**Background**

Riders keep saddles in a low locker in the stable's tack room, and the wall above it is wasted. We want a metal storage locker with a lockable door to stand on top, for a helmet, short boots, grooming kit and rugs. The room is unheated, damp and dusty. We expect to sell 1,000 a year at a middle price, so cost matters. The locker is delivered flat, and the owner builds it with ordinary hand tools.

**Goals**

- One gloved hand opens the door, which swings at least 120 degrees.
- The clear doorway is at least 450 mm wide and 400 mm high.
- One shelf, with two heights to choose from at assembly: one leaves 200 mm for a helmet above it, the other 225 mm for boots below it.
- Damp kit dries: at least 15 cm² of air openings in the door, which shed drips.
- The owner's padlock, with a 6 mm shackle, locks it.

**Constraints**

- The lower locker is 600 x 600 mm in plan with a flat top. Some have a lapped rim, 601 mm across, with screw heads starting just over 10 mm below the top. Ours must fit both without changes to them, and slide no more than 5 mm.
- It adds at most 550 mm of height, and, with its door shut, stands out at most 10 mm past the lower locker at the sides and back.
- Empty mass at most 25 kg, so that it can be lifted into place.
- Loads, spread out: 20 kg on the shelf and 25 kg on the floor.
- Door loads: a 100 N pull on the handle when latched; 60 N down on the free corner when open; 60 N at the free edge, pushing the door past fully open.
- The cabinet must not tip if 300 N comes down on the open door's free edge, even if the door bends. It may be fixed to the wall behind.
- No sharp edges where arms reach in.

## Design

**What the loads ask for**

The shelf and floor loads are modest. The door sets the harder cases.

- **Leaning on the open door.** The door weighs about 27 N. With 60 N on its corner, the moment at the hinges is 60 × 520 + 27 × 265 = 38 N·m. Hinges 296 mm apart each see 130 N sideways.
- **Tipping.** The rest of the cabinet weighs about 180 N. Loose, it tips at (180 × 300 − 27 × 265) / 530 ≈ 88 N on the door's edge. The brief asks for 300 N, so it must be screwed to the wall.
- **Pulling on the latched door.** The latch holds 100 N on a lever of about 40 mm, so 4 N·m tries to twist it out of the door.

I use soft galvanised sheet, DX51D, and count on 140 N/mm² before it yields.

**A box that arrives flat**

| Choice | Taken | Rejected, and why |
|---|---|---|
| Body | folded panels, screwed through their flanges | flat panels on separate angle bars: twelve more pieces and a second row of screws |
| Panel thickness | 1 mm | 1.5 mm: about 31 kg, over the limit |
| Holding it on the lower locker | four corners reaching down outside | pegs: holes in the customer's locker |
| Hinge axis | 1 mm behind the door's face | 3 mm behind: the folded edges meet at about 111 degrees |
| Locking | one latch with a padlock eye | handle plus hasp: two things to work, and more holes |

About 2.5 m² of 1 mm sheet weighs 19.5 kg, and everything else about 1.7 kg: 21 kg in all. The zinc is already on the sheet, so nothing needs paint, and no weld burns it off.

Top and floor are trays with 30 mm flanges. The top laps outside the walls, so drips and dust fall outside. The floor sits inside them. The body is 599 mm over the walls, 601 mm over the top and 500 mm high.

**Keeping the open front square**

The back sheet squares the rear, but the front is a hole. At each lower corner, post and sill overlap by only 30 mm, which has room for one screw to turn about. A flat L-shaped brace adds two screws, 50 mm along each leg. If a quarter of the door's 38 N·m reaches each corner, a brace sees about 10 N·m: 10,000 / 142 mm³ = 70 N/mm², counting only one leg's width less a hole.

At the top, each post has an ear that reaches along behind the top's flange. It fills the 1 mm that would otherwise be left between flange and brace.

Posts of 30 mm plus 15 mm ledges leave a doorway of 509 x 440 mm. Both ledges are hemmed, and the lintel has a lip turned in between the ears, so arms meet folds, except for 32 mm of cut edge at each upper corner, which is deburred.

**Sitting on someone else's locker**

Corner angles flat against the walls would be 599 mm apart, too tight for a 600 mm locker. A 2 mm dimple under each screw moves them out to 603 mm: 3 mm of play on a plain top, 2 mm on a lapped one. They reach down 10 mm and so end above the rim's screw heads.

The walls' bare edges would land on the lower locker's rounded rim. The floor's side flanges therefore turn in by 15 mm as feet, which stand on the flat part.

Two pads in the back, 435 mm above the base, take 6 mm wall screws from inside. At 300 N on the door each screw pulls (300 × 530 − 46,800) / 435 / 2 ≈ 130 N, if the two share it evenly. The open door hangs at the left, so the left one may take up to 260 N.

**Door, latch and air**

The door is a 20 mm deep tray, 527 x 435 mm, set between the posts. The side gaps are 6 mm, because the hinge is 6 mm thick; top and bottom gaps are 2.5 mm. The door shuts against the right post's ledge. The left ledge lies 2 mm further back so that it can't bind.

A bought wing-knob latch turns 90 degrees and takes the padlock. Its grip of 24 mm is the door's 20 plus the ledge's 4. The cam is 3 mm thick: 100 × 40 / 34 mm³ = 117 N/mm² across its square hole. At 2 mm it would see over 250.

A strip of door skin 100 mm wide would see 240 N/mm² from the latch's 4 N·m. A channel under the latch nut carries that moment back to the hinge edge, where about 8 N on one rivet balances it.

Eight louvres, open downward, each give a slit 5 mm high and 53 mm in mean width: about 21 cm².

**Shelf**

Two halves put four folded edges under the load instead of two. They rest on two rails, and a second row of holes lets the rails go 80 mm higher.

**Making 1,000 a year**

Laser, turret punch and press brake need no die for each piece, only small louvre and emboss tools, which suits this volume.

| Piece | Material | Process | What it asks of the shape |
|---|---|---|---|
| Top, floor, sides | galvanised 1 mm | laser, brake; cut edges at the doorway deburred | open corner seams; folds stop short of neighbours |
| Shelf halves | galvanised 1 mm | laser, brake; lips' cut edges deburred | one bend radius |
| Door | galvanised 1 mm | turret with louvre tool, brake | louvres on one face, clear of bends |
| Back | galvanised 1 mm | turret with emboss tool | pads no higher than four thicknesses |
| Stacking corners | galvanised 1.5 mm | turret, one fold, tumbled | dimples clear of the fold; two hands |
| Rails, stiffener | galvanised 1.5 mm | laser, brake; rails' ledge edges deburred | relief where folds meet |
| Braces | galvanised 1.5 mm | laser, tumbled | rounded corners |
| Cam | galvanised 3 mm | laser, one bend, tumbled | lead-in bent at the tip |

Bought: two butt hinges, the latch with its nut, five rivets, 40 M5 button-head screws with nylon-insert nuts, four M4 sets for the hinges, the cam's screw and spring washer, and two 6 mm wall screws with plugs. Holes of 5.8 mm take up folding errors.

**Order of assembly**

1. In the factory, hinges and stiffener are riveted to the door and the latch is nutted in.
2. The owner screws the lower braces to the sill, then adds sides, back and stacking corners.
3. Rails, upper braces and shelf halves follow.
4. The top goes on, and the box is squared and tightened.
5. The locker is lifted into place and screwed to the wall.
6. The door is hung, then the cam fitted.

**Check against the brief**

| Target | Verdict |
|---|---|
| Swing 120° | met: 156° |
| Doorway 450 x 400 mm | met: 509 x 440 mm |
| 200 mm above shelf | met: 222 mm under the lintel, lower row |
| 225 mm below shelf | met: 252 mm under the rails, upper row |
| Air 15 cm² | met: about 21 cm² |
| 6 mm shackle | met: 7.5 mm eye |
| Fit; slide 5 mm | met: 3 mm at most |
| Added height 550 mm | met: 500 mm |
| Overhang 10 mm | met: 5.3 mm at a corner screw head, with all play to one side |
| Mass 25 kg | met: 21 kg |
| Shelf 20 kg | met: rail ledge about 72 N/mm², with the shelf's own weight and 20 mm of ledge counted for each of its four lips |
| Floor 25 kg | met: at most 72 N/mm² in the panel |
| 100 N pull, latched | to be tested: cam 117 N/mm², but the post's 1 mm ledge is close to its limit and has to be worked out; above 140 N/mm² it needs a thicker strip where the cam bears |
| 60 N down, open door | to be tested: hinge leaf 130 × 10 / 19.4 mm³ = 67 N/mm² |
| 60 N past fully open | **missed**: about 23 N, an estimate to be tested |
| No tipping at 300 N | to be tested: 130 N on each wall pad, or up to 260 N on the left one, for which pad and plug have to be worked out |
| Gloved hand | to be tested with the bought latch |
| No sharp edges at the doorway | to be tested: folds and hems, but 32 mm of deburred cut edge at each upper corner; inside, the bare edges of the rails' ledges and the shelf's lips must be deburred too |
| Ordinary hand tools | to be tested: spanner room at every nut |
| Damp room | not shown: the zinc's coating weight has to be set, and the bare cut edges tested |
| Middle price | not shown: pieces and bought parts have to be priced |

The missed target is the price of a door without a stay. Its folded edge stops on the post only 4.7 mm from the hinge axis, so 60 N at the free edge becomes 60 × 530 / 4.7 = 6.8 kN there. Before release, a stay must be added that stops the door at 120 degrees or more, but before the folded edges meet, at the cost of more parts and something to reach around. The stay and its fixings have to be worked out for the 60 N; the model that follows doesn't have them yet.

One hazard and one smaller trade-off remain. Until it is screwed to the wall, the locker can be tipped by the door, so the door must be hung only after that. The two wall screws and their plugs are packed with the locker for this. The model ends at the locker's back, so they aren't drawn. And the floor's nuts are reached from underneath, so they must be tight before it is lifted into place.

design.py (build123d, millimetres) builds the pieces and their assembly, and ends with product, the parts list, where each made piece names the folder of its shop programs. Its other words: bodies: what moves as one, the first standing still; joins: how the copies of a body hold; joints: a tree, each at 0 in the pose drawn; after: joints that move first; holds_by: the pair that keeps a setting, or hand, or load; stops: copies that meet at the end of a range; order: each copy with the way it comes from, and how far; show: about six seconds of the product at work; carries: the load of its use; yearly: how many are made in a year; spec: the ratings, loads, sizes and flows of such a product.

FILE: design.py
"""Flat-pack galvanised top locker with a louvred door, a split shelf and a padlock turn latch."""
from math import cos, radians, sin

from build123d import *


# Sheet. The inside radius of every bend is one thickness.
T = 1  # panels
PLATE = 1.5  # braces, stacking corners, rails and door stiffener
RELIEF = 0.5  # a notch reaches this far past a bend
NOTCH = 2 * T + RELIEF  # from a panel's outer face to the end of the flange beside it
PLATE_NOTCH = 2 * PLATE + RELIEF
LIP = 10  # second fold on the edges of lintel and shelf
HEM_L, HEM_T = 8, 4 * T  # an open hem, and its thickness over both layers

# Body. Heights are counted from its middle.
PLAN, PLAY = 600, 3  # the locker below, and its play between the stacking corners
POCKET = (PLAN + PLAY) / 2
DIMPLE_D, DIMPLE_H = 10, 2  # the corners stand off the walls on dimples, so that they pass a lapped top
HALF = POCKET - DIMPLE_H
HEIGHT = 500
HANDS = LEFT, RIGHT = -1, 1
SKIRT = 10  # the stacking corners reach this far down, and end above the screw heads of a like top
MID_Z = SKIRT + HEIGHT / 2
FLANGE = 30  # rim of the top, sill, posts and rear flanges
WALL_TOP = HEIGHT / 2 - 2 * T  # under the bends of the top
OPEN_X, OPEN_Z = HALF - FLANGE, HEIGHT / 2 - FLANGE  # half the doorway
FOLD_FOOT = -OPEN_Z + T  # the sides' inner folds end above the floor
FLOOR_SIDE = HALF - T
FLOOR_FRONT = -HALF + T + PLATE  # the sill lies behind post and brace
FOOT = 15  # the floor's side flanges turn inward by this, and stand on the locker below
BACK_W = 2 * (HALF - 2 * T)
LEDGE = 15  # hemmed fold of each post, behind the door; the right one is its stop
LEDGE_PLAY = 2  # the left one lies further back, so that the door can't bind on it

# Screws: ISO 7380 button heads with nylon-insert nuts, ISO 7040 for M5 and ISO 10511 for M4
SCREW_D, SHORT_L, LONG_L, HOLE = 5, 10, 12, 5.8  # ISO 273 coarse holes take up the folding tolerance
SHORT_GRIP = 3  # the most sheet that a short screw takes
BUTTON_HEAD = {4: (7.6, 2.2, 2.5), 5: (9.5, 2.75, 3)}  # diameter, height, socket
LOCK_NUT = {4: (7, 3.2, 5), 5: (8, 4.7, 6.2)}  # across flats, height of the hexagon, whole height
SCREW_X, SCREW_Z = HALF - FLANGE / 2, (HEIGHT - FLANGE) / 2
BRACE_PITCH = 50
INNER_X, POST_Z = SCREW_X - BRACE_PITCH, SCREW_Z - BRACE_PITCH
SIDE_Y = 230
RAIL_Y, RAIL_PITCH = 58, 160
RAIL_Z, RAIL_STEP = -37, 80  # the row in use, and the spare row above it
BACK_Z = 100  # clear of the shelf in either row
FRONT_XS = (-SCREW_X, -INNER_X, INNER_X, SCREW_X)
SIDE_YS = (-SIDE_Y, 0, SIDE_Y)
RAIL_YS = (RAIL_Y - RAIL_PITCH, RAIL_Y, RAIL_Y + RAIL_PITCH)
BACK_XS = (-SCREW_X, 0, SCREW_X)
POST_ZS = (-SCREW_Z, -POST_Z, POST_Z, SCREW_Z)
REAR_ZS = (-BACK_Z, BACK_Z, SCREW_Z)
WALL_HOLES = [(y, z) for y in SIDE_YS for z in (-SCREW_Z, SCREW_Z)]
WALL_HOLES += [(y, z) for y in RAIL_YS for z in (RAIL_Z, RAIL_Z + RAIL_STEP)]
BACK_HOLES = [(x, z) for x in BACK_XS for z in (-SCREW_Z, SCREW_Z)]
BACK_HOLES += [(h * SCREW_X, z) for h in HANDS for z in (-BACK_Z, BACK_Z)]

# Pads in the back take two 6 mm wall screws from inside, so that it can't be tipped or lifted off
PAD_D, PAD_H, PAD_HOLE = 25, 4, 6.6
PADS = [(h * INNER_X, POST_Z) for h in HANDS]

# Corner brace. The lower ones show on the sill
BRACE_W, BRACE_END = 24, 10
BRACE_TAPER, BRACE_TAPER_L = 3, 11
BRACE_HOLES = [(0, 0), (BRACE_PITCH, 0), (0, BRACE_PITCH)]

# An ear on each post lies between the top and the upper brace; the lintel's lip runs between the ears
EAR_L, EAR_R = HALF - INNER_X + BRACE_END, 3  # from the wall
FOLD_TOP = OPEN_Z - T  # the sides' inner folds end below the ears
LINTEL_X = HALF - EAR_L - 2 * T

# Stacking corner
CORNER_H = SKIRT + FLANGE
CORNER_SHORT, CORNER_LONG = 33, 85  # inside lengths of its legs
CORNER_CLIP = 4
TOE_H, TOE_SHORT, TOE_LONG = 8, 15, 24  # slopes at the legs' lower ends
CORNER_HOLE_Z = SKIRT + FLANGE / 2
CORNER_LEGS = ((CORNER_SHORT, TOE_SHORT, POCKET - SCREW_X), (CORNER_LONG, TOE_LONG, POCKET - SIDE_Y))

# Shelf in two halves on two rails
RAIL_L, RAIL_W, RAIL_H = 470, 22, 26
RAIL_TAB, RAIL_TAB_R = 10, 3
RAIL_DROP = 15  # from the ledge down to the screws
SHELF_PLAY = 1
SHELF_W = 2 * (HALF - T - SHELF_PLAY)
SHELF_D = RAIL_L / 2 - 2 * PLATE - SHELF_PLAY
SHELF_H = 20

# Door
GAP_X, GAP_Z = 6, 2.5
DOOR_W, DOOR_H = 2 * (OPEN_X - GAP_X), 2 * (OPEN_Z - GAP_Z)
DOOR_D, DOOR_LIP = 20, 15  # the second fold stiffens the hinge edge against the open stop
DOOR_SWING = 156  # the door's folded edge meets the post's from top to bottom, while the louvres are still 5 mm clear
LOUVRE_L, LOUVRE_W, LOUVRE_H, LOUVRE_R = 60, 12, 6, T / 2
LOUVRE_X, LOUVRE_Z, LOUVRE_PITCH_X, LOUVRE_PITCH_Z = 82, 89, 130, 50  # the inner lower one, and the steps from it
LOUVRES = [(h * (LOUVRE_X + i * LOUVRE_PITCH_X), LOUVRE_Z + j * LOUVRE_PITCH_Z) for j in (0, 1) for h in HANDS for i in (0, 1)]

# Butt hinge 60 x 40 x 1.5 with five knuckles, as thick as the door gap
HINGE_L, KNUCKLES, HINGE_PIN, HINGE_PLAY = 60, 5, 3, 0.1
LEAF = (GAP_X - HINGE_PIN) / 2
HINGE_SUNK = 1  # its axis, behind the door's face; this sets the door's swing
HINGE_X, HINGE_Y = -OPEN_X + GAP_X / 2, HINGE_SUNK - HALF
HINGE_SPAN = 296
HINGE_ZS = (-HINGE_SPAN / 2, HINGE_SPAN / 2)
LEAF_W, LEAF_HOLE, LEAF_HOLE_DEPTH = 20, 4.2, 11
LEAF_PITCH, LEAF_STAGGER = 30, 5  # the heads on one leaf pass those on the other
LEAF_HOLES = {side: [side * LEAF_STAGGER + i * LEAF_PITCH / 2 for i in (-1, 1)] for side in HANDS}
HINGE_SCREW_D, HINGE_HOLE, RIVET_D = 4, 4.8, 4  # the holes in the post let the door be set
HINGE_SCREW_ZS = [z + hole for z in HINGE_ZS for hole in LEAF_HOLES[LEFT]]
RIVET_ZS = [z + hole for z in HINGE_ZS for hole in LEAF_HOLES[RIGHT]] + [0]  # the last holds the stiffener

# Padlock turn latch for the standard cam lock hole, 19 mm with 16 mm across the flats
LATCH_X, LATCH_TURN = 216, 90
BARREL_D, BARREL_AF, BARREL_PLAY = 19, 16, 0.2
ROSE_H = 3  # the fixed plate under the knob has its outline
KNOB_D, KNOB_H, KNOB_BLEND, KNOB_ROUND = 23, 18, 10, 1
WING_W, WING_L = 10, 22
WING_BEVEL, WING_SLOPE = 3, 6  # depth of the bevels at the tips, and length of the lower one
HEEL_L, HEEL_H = 5, 8  # the lower wing slopes back toward the door
EYE_D, EYE_R, EYE_Z = 7.5, 16.5, 11  # takes the bow of a 40 mm padlock's 6 mm shackle
LUG_T, LUG_H = 4, 16.5  # fixed padlock eye, in a rebate at the left of the lower wing
RUN = 0.2  # running play in the latch
SPINDLE_D, SQUARE, SPINDLE_TAP = 12, 7, 14
PEG_D, PEG_R = 2.5, 8.5  # quarter-turn stop
LATCH_NUT_AF, LATCH_NUT_H = 22, 4
CAM_DEPTH = DOOR_D + HEM_T  # the latch's grip: the cam holds the door against the hemmed ledge
CAM_T, CAM_W, CAM_REACH, CAM_R = 3, 30, 47, 6
RAMP_L, RAMP_ANGLE = 13, 15  # lead-in at the cam's tip
WASHER_BORE, WASHER_D, WASHER_T = 5.3, 10, 0.5  # the cam's spring washer, pressed flat

# Door stiffener: it takes the cam's leverage off the door's skin
STIFFENER_W, STIFFENER_H = 40, DOOR_D - 3 * T
STIFFENER_START, STIFFENER_END = T - DOOR_W / 2, LATCH_X + 16
STIFFENER_PLAY = 1.2  # round the latch's barrel


def channel(start, end, depth, lip=0, t=T):
    """Middle line of a sheet at z = 0 whose two edges are folded down, and inward again by lip."""
    a, b = start + t / 2, end - t / 2
    if not lip:
        return [(a, -depth), (a, -t / 2), (b, -t / 2), (b, -depth)]
    low = t / 2 - depth
    return [(start + lip, low), (a, low), (a, -t / 2), (b, -t / 2), (b, low), (end - lip, low)]


# Middle lines of the folded sections
TOP_LINE = channel(-HALF - T, HALF + T, FLANGE)
LINTEL_LINE = channel(-HALF - T, HALF + T, FLANGE, LIP)[:3] + TOP_LINE[2:]
FLOOR_LINE_X = channel(-FLOOR_SIDE, FLOOR_SIDE, FLANGE, FOOT)
FLOOR_LINE_Y = channel(FLOOR_FRONT, FLOOR_SIDE, FLANGE)
DOOR_LINE_X = channel(-DOOR_W / 2, DOOR_W / 2, DOOR_D, DOOR_LIP)
DOOR_LINE_Y = channel(-DOOR_H / 2, DOOR_H / 2, DOOR_D)
SHELF_LINE = channel(-SHELF_D / 2, SHELF_D / 2, SHELF_H, LIP)
RAIL_LINE_X = [(-RAIL_W, -PLATE / 2), (-PLATE / 2, -PLATE / 2), (-PLATE / 2, -RAIL_H)]
RAIL_LINE_Y = [(y, -z - PLATE) for y, z in channel(-RAIL_L / 2, RAIL_L / 2, RAIL_TAB + PLATE, t=PLATE)]
STIFFENER_LINE_X = [(STIFFENER_START + PLATE / 2, -STIFFENER_H), (STIFFENER_START + PLATE / 2, -PLATE / 2),
                    (STIFFENER_END, -PLATE / 2)]
STIFFENER_LINE_Y = channel(-STIFFENER_W / 2, STIFFENER_W / 2, STIFFENER_H, t=PLATE)
CAM_LINE = [(-CAM_W / 2, CAM_T / 2), (CAM_REACH, CAM_T / 2),
            (CAM_REACH + RAMP_L * cos(radians(RAMP_ANGLE)), CAM_T / 2 + RAMP_L * sin(radians(RAMP_ANGLE)))]


def side_line(hand):
    """Rear flange, wall, post, return, ledge and hem, seen from above."""
    rear, front, post = HALF - 1.5 * T, T / 2 - HALF, T / 2 - FLANGE
    ledge = front + DOOR_D + (LEDGE_PLAY if hand == LEFT else 0)
    edge, hem = post - LEDGE, ledge + HEM_T - T
    line = [(-FLANGE, rear), (-T / 2, rear), (-T / 2, front), (post, front), (post, ledge), (edge, ledge), (edge, hem),
            (HEM_L - FLANGE - LEDGE, hem)]
    return [(hand * x, y) for x, y in line]


def corner_line(hand):
    """Short leg and long leg of a stacking corner, seen from above."""
    return [(-hand * CORNER_SHORT, -PLATE / 2), (hand * PLATE / 2, -PLATE / 2), (hand * PLATE / 2, CORNER_LONG)]


def section(line, t=T):
    """The section of a sheet that is folded along a middle line."""
    with BuildSketch() as sketch:
        with BuildLine():
            FilletPolyline(*line, radius=1.5 * t)
        trace(line_width=t)
    return sketch.sketch


def holes(points, d=HOLE):
    with BuildSketch() as sketch:
        with Locations(*points):
            Circle(d / 2)
    return sketch.sketch


def emboss(d, h):
    """A round form with a flat top and walls at 45 degrees."""
    with BuildPart() as form:
        Cone(d / 2 + h, d / 2, h, align=(Align.CENTER, Align.CENTER, Align.MIN))
    return form.part


def make_tray(line_x, line_y):
    """Four flanges down, open at the corners, with the screw holes of top and floor."""
    front, rear = line_y[0][0] - T / 2, line_y[-1][0] + T / 2
    side = max(line_x)[0] + T / 2
    with BuildPart() as tray:
        with BuildSketch(Plane.XZ.offset(NOTCH - rear)):
            add(section(line_x))
        extrude(amount=rear - front - 2 * NOTCH)
        with BuildSketch(Plane.YZ):
            add(section(line_y))
        extrude(amount=side - NOTCH, both=True)
        for plane, places in ((Plane.XZ, FRONT_XS), (Plane.XZ.offset(-PLAN), BACK_XS)):
            with BuildSketch(plane):
                add(holes([(x, -FLANGE / 2) for x in places]))
            extrude(amount=PLAN, mode=Mode.SUBTRACT)
        with BuildSketch(Plane.YZ):
            add(holes([(y, -FLANGE / 2) for y in SIDE_YS]))
        extrude(amount=PLAN, both=True, mode=Mode.SUBTRACT)
    return tray.part


def make_top():
    with BuildPart() as top:
        add(make_tray(TOP_LINE, TOP_LINE))
        # The lintel's lip, between two relief slots
        with Locations((0, -HALF, -FLANGE)):
            Box(2 * (LINTEL_X + T), LIP, 2 * NOTCH, mode=Mode.SUBTRACT)
        with BuildSketch(Plane.YZ):
            add(section(LINTEL_LINE[:2] + [(LINTEL_LINE[1][0], NOTCH - FLANGE)]))
        extrude(amount=LINTEL_X, both=True)
    return top.part


def make_floor():
    return make_tray(FLOOR_LINE_X, FLOOR_LINE_Y)


def make_side(hand):
    """The origin is the middle of the outer face."""
    # A rear flange takes the back, and the left wall's holes mirror the right's
    inner_x = -hand * FLANGE / 2
    with BuildPart() as side:
        with BuildSketch(Plane.XY.offset(-HEIGHT / 2)):
            add(section(side_line(hand)))
        extrude(amount=HEIGHT / 2 + WALL_TOP)
        # Return and ledge stop short of the floor and the ear; the rear flange stops short of the floor
        with BuildSketch(Plane.XZ):
            with Locations((-hand * (2 * FLANGE - NOTCH), (FOLD_FOOT + FOLD_TOP) / 2)):
                Rectangle(2 * FLANGE, 2 * HEIGHT)
                Rectangle(2 * FLANGE, FOLD_TOP - FOLD_FOOT, mode=Mode.SUBTRACT)
        extrude(amount=HALF, mode=Mode.SUBTRACT)
        with Locations((0, HALF - T - NOTCH, FOLD_FOOT)):
            Box(2 * FLANGE, FLANGE, HEIGHT, align=(Align.CENTER, Align.MIN, Align.MAX), mode=Mode.SUBTRACT)
        with BuildSketch(Plane.XZ.offset(HALF)):
            with Locations((-hand * (EAR_L + FLANGE / 2) / 2, (OPEN_Z + WALL_TOP) / 2)):
                Rectangle(EAR_L - FLANGE / 2, WALL_TOP - OPEN_Z)
            fillet(vertices().filter_by(lambda v: abs(v.X) > FLANGE), EAR_R)
            add(holes([(hand * (INNER_X - HALF), SCREW_Z)]), mode=Mode.SUBTRACT)
        extrude(amount=-T)
        with BuildSketch(Plane.YZ):
            add(holes(WALL_HOLES))
        extrude(amount=T, both=True, mode=Mode.SUBTRACT)
        for zs, way in ((POST_ZS, HALF), (REAR_ZS, -HALF)):
            with BuildSketch(Plane.XZ):
                add(holes([(inner_x, z) for z in zs]))
            extrude(amount=way, mode=Mode.SUBTRACT)
        if hand == LEFT:
            with BuildSketch(Plane.YZ.offset(FLANGE)):
                add(holes([(LEAF_HOLE_DEPTH - HALF, z) for z in HINGE_SCREW_ZS], HINGE_HOLE))
            extrude(amount=-T, mode=Mode.SUBTRACT)
    return side.part


def make_left_side():
    return make_side(LEFT)


def make_right_side():
    return make_side(RIGHT)


def make_back():
    # A sheet behind the flanges of sides and floor and inside that of the top, with two wall pads
    with BuildPart() as back:
        with BuildSketch():
            with Locations((0, -HEIGHT / 2)):
                Rectangle(BACK_W, HEIGHT / 2 + WALL_TOP, align=(Align.CENTER, Align.MIN))
            add(holes(BACK_HOLES), mode=Mode.SUBTRACT)
        extrude(amount=-T)
        with Locations(*PADS):
            add(emboss(PAD_D, PAD_H))
            add(Pos(0, 0, -T) * emboss(PAD_D, PAD_H), mode=Mode.SUBTRACT)
            Hole(PAD_HOLE / 2)
    return back.part


def make_brace():
    """A flat L about its corner screw."""
    w, tip = BRACE_W / 2, BRACE_PITCH + BRACE_END
    leg = [(tip - BRACE_TAPER_L, -w), (tip, BRACE_TAPER - w), (tip, w - BRACE_TAPER), (tip - BRACE_TAPER_L, w)]
    with BuildPart() as brace:
        with BuildSketch():
            Polygon((-w, -w), *leg, (w, w), *[(y, x) for x, y in reversed(leg)], align=None)
            fillet(vertices(), PLATE)
            add(holes(BRACE_HOLES), mode=Mode.SUBTRACT)
        extrude(amount=PLATE)
    return brace.part


def corner_end(length, toe):
    """The free end of a stacking corner's leg, from its foot to its top."""
    return [(length - toe, 0), (length, TOE_H), (length, CORNER_H - CORNER_CLIP), (length - CORNER_CLIP, CORNER_H)]


def make_corner(hand):
    """The origin is the foot of the inside corner. Each hand fits one front corner and the rear one opposite."""
    with BuildPart() as corner:
        with BuildSketch():
            add(section(corner_line(hand), PLATE))
        extrude(amount=CORNER_H)
        legs = (Plane((0, 0, 0), (-hand, 0, 0), (0, hand, 0)), Plane.YZ)
        for plane, inward, (length, toe, hole) in zip(legs, ((0, 1, 0), (-hand, 0, 0)), CORNER_LEGS):
            with BuildSketch(plane):
                with Locations((length - toe, 0)):
                    Rectangle(toe, CORNER_H, align=Align.MIN)
                Polygon((0, 0), *corner_end(length, toe), (0, CORNER_H), align=None, mode=Mode.SUBTRACT)
            extrude(amount=PLATE, both=True, mode=Mode.SUBTRACT)
            with Locations(Plane(plane.from_local_coords((hole, CORNER_HOLE_Z)), z_dir=inward)):
                add(emboss(DIMPLE_D, DIMPLE_H))
                add(Pos(0, 0, -PLATE) * emboss(DIMPLE_D, DIMPLE_H), mode=Mode.SUBTRACT)
                Hole(HOLE / 2, DIMPLE_H)
    return corner.part


def make_left_corner():
    return make_corner(LEFT)


def make_right_corner():
    return make_corner(RIGHT)


def make_rail():
    # An angle whose ledge is turned up at both ends to keep the shelf
    with BuildPart() as rail:
        with BuildSketch(Plane.XZ):
            add(section(RAIL_LINE_X, PLATE))
        extrude(amount=RAIL_L / 2 - PLATE_NOTCH, both=True)
        with BuildSketch(Plane.YZ.offset(-RAIL_W)):
            add(section(RAIL_LINE_Y, PLATE))
        extrude(amount=RAIL_W - PLATE_NOTCH)
        fillet(edges().filter_by(Axis.Y).group_by(Axis.Z)[-1], RAIL_TAB_R)
        with BuildSketch(Plane.YZ):
            add(holes([(y - RAIL_Y, -RAIL_DROP) for y in RAIL_YS]))
        extrude(amount=-PLATE, mode=Mode.SUBTRACT)
    return rail.part


def make_shelf():
    # One half of the shelf, with double-folded edges
    with BuildPart() as shelf:
        with BuildSketch(Plane.YZ):
            add(section(SHELF_LINE))
        extrude(amount=SHELF_W / 2, both=True)
    return shelf.part


def flatted(play=0):
    """The section of the latch's barrel."""
    with BuildSketch() as sketch:
        Circle((BARREL_D + play) / 2)
        Rectangle(BARREL_AF + play, 2 * BARREL_D, mode=Mode.INTERSECT)
    return sketch.sketch


def hood():
    """A louvre's hood, open toward -y."""
    # The louvre tool slopes the ends at 45 degrees and rounds only their ridges
    with BuildPart() as part:
        with BuildSketch(Plane.XZ):
            Trapezoid(LOUVRE_L, LOUVRE_H, 45, align=(Align.CENTER, Align.MIN))
        extrude(amount=LOUVRE_W / 2, both=True)
        with BuildSketch(Plane.YZ):
            Polygon((-LOUVRE_W / 2, 0), (LOUVRE_W / 2, 0), (-LOUVRE_W / 2, LOUVRE_H), align=None)
        extrude(amount=LOUVRE_L / 2, both=True, mode=Mode.INTERSECT)
        fillet(edges().group_by(Axis.Z)[1].group_by(Axis.Y)[-1], LOUVRE_R)
    return part.part


def make_door():
    """The face lies at z = 0, with y up. The upright edges are folded twice."""
    with BuildPart() as door:
        with BuildSketch(Plane.XZ):
            add(section(DOOR_LINE_X))
        extrude(amount=DOOR_H / 2 - NOTCH, both=True)
        with BuildSketch(Plane.YZ):
            add(section(DOOR_LINE_Y))
        extrude(amount=DOOR_W / 2 - NOTCH, both=True)
        with Locations(*LOUVRES):
            add(hood())
            add(Pos(0, 0, -T) * hood(), mode=Mode.SUBTRACT)
        with BuildSketch():
            with Locations((LATCH_X, 0)):
                add(flatted(BARREL_PLAY))
        extrude(amount=-T, mode=Mode.SUBTRACT)
        with BuildSketch(Plane.YZ.offset(-DOOR_W / 2)):
            add(holes([(y, -LEAF_HOLE_DEPTH) for y in RIVET_ZS], LEAF_HOLE))
        extrude(amount=T, mode=Mode.SUBTRACT)
    return door.part


def make_stiffener():
    # A channel across the inside of the door, under the latch's nut and riveted to the hinge edge
    with BuildPart() as stiffener:
        with BuildSketch(Plane.YZ.offset(STIFFENER_END)):
            add(section(STIFFENER_LINE_Y, PLATE))
        extrude(amount=STIFFENER_START + PLATE_NOTCH - STIFFENER_END)
        with BuildSketch(Plane.XZ):
            add(section(STIFFENER_LINE_X, PLATE))
        extrude(amount=STIFFENER_W / 2 - PLATE_NOTCH, both=True)
        with BuildSketch():
            with Locations((LATCH_X, 0)):
                add(flatted(STIFFENER_PLAY))
        extrude(amount=-PLATE, mode=Mode.SUBTRACT)
        with BuildSketch(Plane.YZ.offset(STIFFENER_START)):
            add(holes([(0, T - LEAF_HOLE_DEPTH)], LEAF_HOLE))
        extrude(amount=PLATE, mode=Mode.SUBTRACT)
    return stiffener.part


def make_cam():
    # Turns behind the right post's ledge; its tip is bent back as a lead-in
    with BuildPart() as cam:
        with BuildSketch(Plane.XZ):
            add(section(CAM_LINE, CAM_T))
        extrude(amount=CAM_W / 2, both=True)
        fillet(faces().sort_by(Axis.X)[0].edges().filter_by(Axis.Z), CAM_R)
        fillet(edges().filter_by(lambda e: e.center().X > CAM_REACH + CAM_R and abs(e.length - CAM_T) < 0.01), CAM_R)
        with BuildSketch():
            Rectangle(SQUARE + RUN, SQUARE + RUN)
        extrude(amount=CAM_T, mode=Mode.SUBTRACT)
    return cam.part

def make_leaf(side):
    """A hinge leaf about its pin. The post's leaf has the outer knuckles and carries the pin."""
    step = HINGE_L / KNUCKLES
    with BuildPart() as leaf:
        with BuildSketch():
            Circle(GAP_X / 2)
            with Locations((side * (GAP_X - LEAF) / 2, LEAF_W / 2)):
                Rectangle(LEAF, LEAF_W)
        extrude(amount=HINGE_L / 2, both=True)
        with Locations(*[(0, 0, (i - KNUCKLES // 2) * step) for i in range(side == LEFT, KNUCKLES, 2)]):
            Box(GAP_X, GAP_X + 2 * RELIEF, step + HINGE_PLAY, mode=Mode.SUBTRACT)
        if side == LEFT:
            Cylinder(HINGE_PIN / 2, HINGE_L)
        else:
            Cylinder((HINGE_PIN + HINGE_PLAY) / 2, HINGE_L, mode=Mode.SUBTRACT)
        with BuildSketch(Plane.YZ):
            add(holes([(LEAF_HOLE_DEPTH - HINGE_SUNK, z) for z in LEAF_HOLES[side]], LEAF_HOLE))
        extrude(amount=GAP_X, both=True, mode=Mode.SUBTRACT)
    return leaf.part


def make_post_leaf():
    return make_leaf(LEFT)


def make_door_leaf():
    return make_leaf(RIGHT)


def wings():
    """The outline of the knob, and of the plate under it."""
    with BuildSketch() as sketch:
        Circle(KNOB_D / 2)
        Rectangle(WING_W, 2 * WING_L)
        fillet(vertices().filter_by(lambda v: abs(v.Y) < KNOB_D / 2), KNOB_BLEND)
    return sketch.sketch


def lug(play=0):
    """The left part of the lower wing, outside the hub."""
    with BuildSketch() as sketch:
        add(wings())
        with Locations((LUG_T - WING_W / 2 + play, 0)):
            Rectangle(KNOB_D, WING_L, align=Align.MAX, mode=Mode.INTERSECT)
        Circle(KNOB_D / 2 + RUN - play, mode=Mode.SUBTRACT)
    return sketch.sketch


def eye():
    """The padlock's hole and the slope behind it, seen from the side."""
    with BuildSketch() as sketch:
        add(holes([(-EYE_R, EYE_Z)], EYE_D))
        Polygon((-WING_L, 0), (HEEL_L - WING_L, 0), (-WING_L, HEEL_H), align=None)
    return sketch.sketch


def make_latch_housing():
    """Plate, padlock lug and threaded barrel. The door's face lies at z = 0, with y up."""
    with BuildPart() as housing:
        extrude(wings(), ROSE_H)
        extrude(lug(), LUG_H)
        extrude(flatted(), RUN - CAM_DEPTH)
        Hole((SPINDLE_D + RUN) / 2)
        with BuildSketch(Plane.YZ):
            add(eye())
        extrude(amount=KNOB_D, both=True, mode=Mode.SUBTRACT)
        # The knob's peg runs in this quarter slot
        with BuildSketch(Plane.XY.offset(ROSE_H)):
            SlotArc(Edge.make_circle(PEG_R, start_angle=0, end_angle=LATCH_TURN), PEG_D)
        extrude(amount=-ROSE_H / 2, mode=Mode.SUBTRACT)
    return housing.part


def make_latch_knob():
    """Wing knob with its spindle, in the housing's coordinates."""
    under = ROSE_H + RUN
    with BuildPart() as knob:
        with BuildSketch(Plane.XY.offset(under)):
            add(wings())
        extrude(amount=KNOB_H)
        chamfer(edges().group_by(Axis.Z)[-1].sort_by(Axis.Y)[-1], WING_BEVEL)
        chamfer(edges().group_by(Axis.Z)[-1].sort_by(Axis.Y)[0], WING_BEVEL, WING_SLOPE, reference=faces().sort_by(Axis.Y)[0])
        fillet(edges().filter_by(lambda e: e.center().Z > under + RUN), KNOB_ROUND)
        extrude(lug(RUN), LUG_H + RUN, mode=Mode.SUBTRACT)
        with BuildSketch(Plane.YZ):
            add(eye())
        extrude(amount=KNOB_D, both=True, mode=Mode.SUBTRACT)
        # Stop peg, spindle, square and the cam screw's thread
        with BuildSketch(Plane.XY.offset(under)):
            add(holes([(PEG_R, 0)], PEG_D))
        extrude(amount=-ROSE_H / 2)
        with BuildSketch(Plane.XY.offset(under)):
            Circle(SPINDLE_D / 2)
        extrude(amount=-under - CAM_DEPTH)
        with BuildSketch(Plane.XY.offset(-CAM_DEPTH)):
            RectangleRounded(SQUARE, SQUARE, RELIEF)
        extrude(amount=RUN - CAM_T)
        with BuildSketch(Plane.XY.offset(-CAM_DEPTH - CAM_T)):
            Circle(SCREW_D / 2)
        extrude(amount=SPINDLE_TAP, mode=Mode.SUBTRACT)
    return knob.part


def make_hex_nut(bore, across, hexagon, height=0):
    """Above the hexagon, up to height, stands the collar that holds a nylon insert."""
    with BuildPart() as nut:
        with BuildSketch():
            RegularPolygon(across / 2, 6, major_radius=False)
        extrude(amount=hexagon)
        if height:
            with BuildSketch():
                Circle((across - RELIEF) / 2)
            extrude(amount=height)
        Hole(bore / 2)
    return nut.part


def make_washer():
    with BuildPart() as washer:
        with BuildSketch():
            Circle(WASHER_D / 2)
            Circle(WASHER_BORE / 2, mode=Mode.SUBTRACT)
        extrude(amount=WASHER_T)
    return washer.part


def make_screw(d, length):
    """A button head socket screw."""
    head_d, head_h, socket = BUTTON_HEAD[d]
    rim, crown = (head_d / 2, 0.4), (head_d / 5, head_h)
    with BuildPart() as screw:
        with BuildSketch(Plane.XZ):
            with BuildLine():
                Polyline(crown, (0, head_h), (0, -length), (d / 2, -length), (d / 2, 0), (head_d / 2, 0), rim)
                RadiusArc(rim, crown, -d)
            make_face()
        revolve()
        with BuildSketch(Plane.XY.offset(head_h)):
            RegularPolygon(socket / 2, 6, major_radius=False)
        extrude(amount=-0.7 * head_h, mode=Mode.SUBTRACT)
    return screw.part


def make_rivet():
    """A round head rivet as set, through the door's edge and a hinge leaf or the stiffener."""
    grip, rim, dome = LEAF + T, 3.5, 2.4
    with BuildPart() as rivet:
        with BuildSketch(Plane.XZ):
            with BuildLine():
                Polyline((rim, 0), (RIVET_D / 2, 0), (RIVET_D / 2, -grip), (rim, -grip))
                TangentArc((0, -grip - dome), (rim, -grip), tangent=(1, 0))
                Line((0, -grip - dome), (0, dome))
                TangentArc((0, dome), (rim, 0), tangent=(1, 0))
            make_face()
        revolve()
    return rivet.part


# Screws by the joint that they make: the seat of the head, the way it faces, and the sheet between head and nut
FRONT, REAR = (0, -1, 0), (0, 1, 0)
SCREWS = {
    "back": [((h * SCREW_X, HALF, z), REAR, 2 * T) for h in HANDS for z in (-BACK_Z, BACK_Z)],
    "rails": [((h * HALF, y, RAIL_Z), (h, 0, 0), T + PLATE) for h in HANDS for y in RAIL_YS],
    "braces": [((h * SCREW_X, -HALF, z), FRONT, T + PLATE) for h in HANDS for z in (-POST_Z, POST_Z)],
    "top": [((x, -HALF - T, SCREW_Z), FRONT, 2 * T + PLATE) for x in FRONT_XS]
    + [((h * (HALF + T), y, SCREW_Z), (h, 0, 0), 2 * T) for h in HANDS for y in SIDE_YS]
    + [((x, HALF + T, SCREW_Z), REAR, 3 * T if x else 2 * T) for x in BACK_XS],
    "sill": [((h * INNER_X, T - HALF, -SCREW_Z), FRONT, PLATE + T) for h in HANDS],
    "floor": [((h * HALF, 0, -SCREW_Z), (h, 0, 0), 2 * T) for h in HANDS] + [((0, HALF, -SCREW_Z), REAR, 2 * T)],
    "corners": [((h * SCREW_X, -HALF - PLATE, -SCREW_Z), FRONT, 2 * (PLATE + T)) for h in HANDS]
    + [((h * SCREW_X, HALF + PLATE, -SCREW_Z), REAR, PLATE + 2 * T) for h in HANDS]
    + [((h * (HALF + PLATE), y, -SCREW_Z), (h, 0, 0), PLATE + 2 * T) for h in HANDS for y in (-SIDE_Y, SIDE_Y)],
}
BOLTED = [(joint, *screw) for joint, screws in SCREWS.items() for screw in screws]
SHORT = [(point, way) for _, point, way, grip in BOLTED if grip <= SHORT_GRIP]
LONG = [(point, way) for _, point, way, grip in BOLTED if grip > SHORT_GRIP]


def seat(point, way):
    """A place on the body, with its z along way."""
    return Pos(0, 0, MID_Z) * Plane(point, z_dir=way).location


if __name__ == "__main__":
    body = Pos(0, 0, MID_Z)
    door = body * Pos(0, -HALF, 0) * Rot(90, 0, 0)
    latch = door * Pos(LATCH_X, 0, 0)
    cam = latch * Pos(0, 0, -CAM_DEPTH) * Rot(180, 0, 0)
    hinges = [body * Pos(HINGE_X, HINGE_Y, z) for z in HINGE_ZS]
    braces = [body * Pos(0, FLOOR_FRONT, 0) * Rot(90, 0, 0) * Pos(x * SCREW_X, z * SCREW_Z) * Rot(0, 0, 90 * i)
              for i, (x, z) in enumerate(((-1, -1), (1, -1), (1, 1), (-1, 1)))]
    ledge = body * Pos(0, RAIL_Y, RAIL_Z + RAIL_DROP)
    brace, rail, shelf = make_brace(), make_rail(), make_shelf()
    left_corner, right_corner = make_left_corner(), make_right_corner()
    post_leaf, door_leaf, rivet = make_post_leaf(), make_door_leaf(), make_rivet()
    screw, long_screw = make_screw(SCREW_D, SHORT_L), make_screw(SCREW_D, LONG_L)
    nut = make_hex_nut(SCREW_D, *LOCK_NUT[SCREW_D])
    hinge_screw, hinge_nut = make_screw(HINGE_SCREW_D, SHORT_L), make_hex_nut(HINGE_SCREW_D, *LOCK_NUT[HINGE_SCREW_D])
    hinge_y = LEAF_HOLE_DEPTH - HALF
    assembly = Compound(children=[
        body * Pos(0, 0, -OPEN_Z) * make_floor(),  # Floor-1
        body * Pos(-HALF, 0, 0) * make_left_side(),  # Left side-1
        body * Pos(HALF, 0, 0) * make_right_side(),  # Right side-1
        body * Pos(0, HALF, 0) * Rot(90, 180, 0) * make_back(),  # Back-1
        body * Pos(0, 0, HEIGHT / 2) * make_top(),  # Top-1
        *[place * brace for place in braces],  # Corner brace
        *[Rot(0, 0, a) * Pos(-POCKET, -POCKET, 0) * left_corner for a in (0, 180)],  # Left stacking corner
        *[Rot(0, 0, a) * Pos(POCKET, -POCKET, 0) * right_corner for a in (0, 180)],  # Right stacking corner
        *[ledge * Rot(0, 0, a) * Pos(HALF - T, 0, 0) * rail for a in (180, 0)],  # Shelf rail
        *[ledge * Pos(0, y * (SHELF_D + SHELF_PLAY) / 2, SHELF_H) * shelf for y in (-1, 1)],  # Shelf half
        door * make_door(),  # Door-1
        door * Pos(0, 0, -T) * make_stiffener(),  # Door stiffener-1
        *[place * post_leaf for place in hinges],  # Post leaf
        *[place * door_leaf for place in hinges],  # Door leaf
        *[seat((-DOOR_W / 2 - (LEAF if z else 0), hinge_y, z), (-1, 0, 0)) * rivet for z in RIVET_ZS],  # Rivet
        *[seat((LEAF - OPEN_X, hinge_y, z), (1, 0, 0)) * hinge_screw for z in HINGE_SCREW_ZS],  # Hinge screw
        *[seat((-T - OPEN_X, hinge_y, z), (-1, 0, 0)) * hinge_nut for z in HINGE_SCREW_ZS],  # Hinge nut
        latch * make_latch_housing(),  # Latch housing-1
        latch * make_latch_knob(),  # Latch knob-1
        latch * Pos(0, 0, -T - PLATE - LATCH_NUT_H) * make_hex_nut(BARREL_D, LATCH_NUT_AF, LATCH_NUT_H),  # Latch nut-1
        cam * make_cam(),  # Cam-1
        cam * Pos(0, 0, CAM_T) * make_washer(),  # Spring washer-1
        cam * Pos(0, 0, CAM_T + WASHER_T) * long_screw,  # Cam screw-1
        *[seat(*place) * screw for place in SHORT],  # Screw
        *[seat(*place) * long_screw for place in LONG],  # Long screw
        *[seat(point, way) * Pos(0, 0, -grip) * Rot(180, 0, 0) * nut for _, point, way, grip in BOLTED],  # Nut
    ])


UP, DOWN, OUT = Vector(0, 0, 1), Vector(0, 0, -1), 700


def copies(name, count):
    return [f"{name}-{i + 1}" for i in range(count)]


def put(names, way, travel=OUT):
    return {"put": names, "from": way, "travel": travel}


def reach(name, *moves):
    return {"put": [name], "path": [list(move) for move in moves]}


def bolt(joint):
    """A joint's screws, each followed by its nut, which comes through the doorway, from above, or from under the floor."""
    steps = []
    for i, (name, point, way, _) in enumerate(BOLTED, 1):
        if name != joint:
            continue
        kind, places = ("Screw", SHORT) if (point, way) in SHORT else ("Long screw", LONG)
        steps.append(put([f"{kind}-{places.index((point, way)) + 1}"], way, 20))
        inward = Vector(way) * -60
        if joint == "top":
            onward = Vector(0, 0, OPEN_Z / 2) - Vector(point) - inward, Vector(FRONT) * OUT
        elif point[2] < -OPEN_Z:
            onward = Vector(0, 0, point[2]) - Vector(point) - inward, DOWN * OUT
        else:
            onward = (UP * OUT,)
        steps.append(reach(f"Nut-{i}", inward, *onward))
    return steps


def made(folder):
    return {"folder": folder, "material": "galvanised steel DX51D", "finish": "zinc steel"}


HINGE = {"bought": "butt hinge 60 x 40 x 1.5, pin 3, staggered holes", "material": "steel", "finish": "zinc steel"}
LATCH = {"bought": "padlockable wing cam latch 19 x 16, grip 24, quarter turn, with friction spring",
         "material": "zinc", "finish": "chrome"}
DOOR = ["Door-1", "Door stiffener-1", "Latch housing-1", "Latch nut-1", *copies("Door leaf", 2), *copies("Rivet", 5)]
DOOR_OPEN = {"aside": {name: [0, -DOOR_W, 0] for name in DOOR + ["Latch knob-1"]}}
DOORWAY = (Vector(FRONT) * DOOR_W / 2, UP * OUT)
product = {
    "name": "Galvanised top locker",
    "yearly": 1000,
    "pieces": {
        "Floor": made("floor"), "Top": made("top"), "Back": made("back"), "Door": made("door"),
        "Left side": made("left_side"), "Right side": made("right_side"), "Corner brace": made("brace"),
        "Left stacking corner": made("left_corner"), "Right stacking corner": made("right_corner"),
        "Shelf rail": made("rail"), "Shelf half": made("shelf"), "Door stiffener": made("stiffener"), "Cam": made("cam"),
        "Post leaf": HINGE, "Door leaf": HINGE,
        "Latch housing": {**LATCH, "threads": [
            {"male": True, "d": BARREL_D, "pitch": 1, "from": [0, 0, 0], "to": [0, 0, RUN - CAM_DEPTH]}]},
        "Latch knob": {**LATCH, "threads": [
            {"male": False, "d": SCREW_D, "pitch": 0.8,
             "from": [0, 0, RUN - CAM_DEPTH - CAM_T], "to": [0, 0, SPINDLE_TAP - CAM_DEPTH - CAM_T]}]},
        "Latch nut": {"bought": "cam lock nut M19x1", "material": "steel", "finish": "zinc steel", "threads": [
            {"male": False, "d": BARREL_D, "pitch": 1, "from": [0, 0, 0], "to": [0, 0, LATCH_NUT_H]}]},
        "Rivet": {"bought": "RIVET 4x2.5", "finish": "zinc steel"},
        "Screw": {"bought": "ISO7380 M5x10", "finish": "zinc steel"},
        "Long screw": {"bought": "ISO7380 M5x12", "finish": "zinc steel"},
        "Cam screw": {"bought": "ISO7380 M5x12", "finish": "zinc steel"},
        "Hinge screw": {"bought": "ISO7380 M4x10", "finish": "zinc steel"},
        "Nut": {"bought": "ISO7040 M5", "finish": "zinc steel"},
        "Hinge nut": {"bought": "ISO10511 M4", "finish": "zinc steel"},
        "Spring washer": {"bought": "DIN137 M5", "finish": "zinc steel"},
    },
    "bodies": {
        "cabinet": ["Floor-1"],
        "door": DOOR,
        "knob": ["Latch knob-1", "Cam-1", "Spring washer-1", "Cam screw-1"],
    },
    "joins": [[half, rail, "rests"] for half in copies("Shelf half", 2) for rail in copies("Shelf rail", 2)],
    "joints": [
        {"name": "door", "type": "hinge", "on": "cabinet", "moves": "door", "at": [HINGE_X, HINGE_Y, MID_Z],
         "axis": [0, 0, -1], "range": [0, DOOR_SWING], "after": {"latch": LATCH_TURN}, "holds_by": "hand"},
        {"name": "latch", "type": "hinge", "on": "door", "moves": "knob", "at": [LATCH_X, -HALF, MID_Z],
         "axis": FRONT, "range": [0, LATCH_TURN], "holds_by": ["Latch knob-1", "Latch housing-1"]},
    ],
    "stops": [
        {"joint": "door", "at": 0, "between": ["Door-1", "Right side-1"]},
        {"joint": "door", "at": DOOR_SWING, "between": ["Door-1", "Left side-1"]},
        *[{"joint": "latch", "at": at, "between": ["Latch knob-1", "Latch housing-1"]} for at in (0, LATCH_TURN)],
    ],
    "order": [
        {"put": ["Floor-1"]}, put(["Corner brace-1", "Corner brace-2"], FRONT), *bolt("sill"),
        put(["Left side-1", "Right side-1"], UP), put(["Back-1"], REAR), *bolt("back"), *bolt("floor"),
        put(copies("Left stacking corner", 2) + copies("Right stacking corner", 2), DOWN), *bolt("corners"),
        *[reach(f"Shelf rail-{i}", (-h * FLANGE, 0, 0), UP * OUT) for i, h in enumerate(HANDS, 1)], *bolt("rails"),
        put(["Corner brace-3", "Corner brace-4"], UP), *bolt("braces"),
        reach("Shelf half-2", UP * 2 * RAIL_TAB, (0, -FLANGE, 0), UP * OUT), put(["Shelf half-1"], UP),
        put(["Top-1"], UP), *bolt("top"),
        {"group": "door", "steps": [
            {"put": ["Door-1"]}, reach("Door stiffener-1", (DOOR_LIP, 0, 0), (0, 40, 0)),
            put(["Post leaf-1", "Door leaf-1"], (-1, 0, 0), 20), put(["Post leaf-2", "Door leaf-2"], (-1, 0, 0), 20),
            *[reach(name, (20, 0, 0), (0, 40, 0)) for name in copies("Rivet", 5)],
            put(["Latch housing-1", "Latch knob-1"], FRONT, 40), put(["Latch nut-1"], REAR, 40)]},
        put(["@door"], FRONT),  # only once the locker is screwed to the wall
        *[reach(name, (40, 0, 0), *DOORWAY) | DOOR_OPEN for name in copies("Hinge screw", 4)],
        *[reach(name, (-12, 0, 0), (0, 40, 0), (60, 0, 0), *DOORWAY) | DOOR_OPEN for name in copies("Hinge nut", 4)],
        *[reach(name, (0, 20, 0), (-60, 0, 0), *DOORWAY) | DOOR_OPEN for name in ("Cam-1", "Spring washer-1", "Cam screw-1")],
    ],
    "show": [
        {"move": {"latch": LATCH_TURN}, "seconds": 0.8}, {"move": {"door": 115}, "seconds": 2.2},
        {"move": {"door": 0}, "seconds": 2.2}, {"move": {"latch": 0}, "seconds": 0.8},
    ],
    "carries": [{"on": copies("Shelf half", 2), "newtons": 200}, {"on": ["Floor-1"], "newtons": 250}],
    "spec": {
        "size": [PLAN, None, HEIGHT + SKIRT], "grams": 21000,  # nominal width, without laps and screw heads
        "loads": [{"on": "Latch knob-1", "newtons": 100, "way": FRONT},  # a pull on the latched door
                  {"on": "Door-1", "newtons": 60, "way": DOWN, "at": [DOOR_W / 2 - LIP, -HALF, MID_Z + DOOR_H / 2]}],  # a hand leaning on it
    },
}
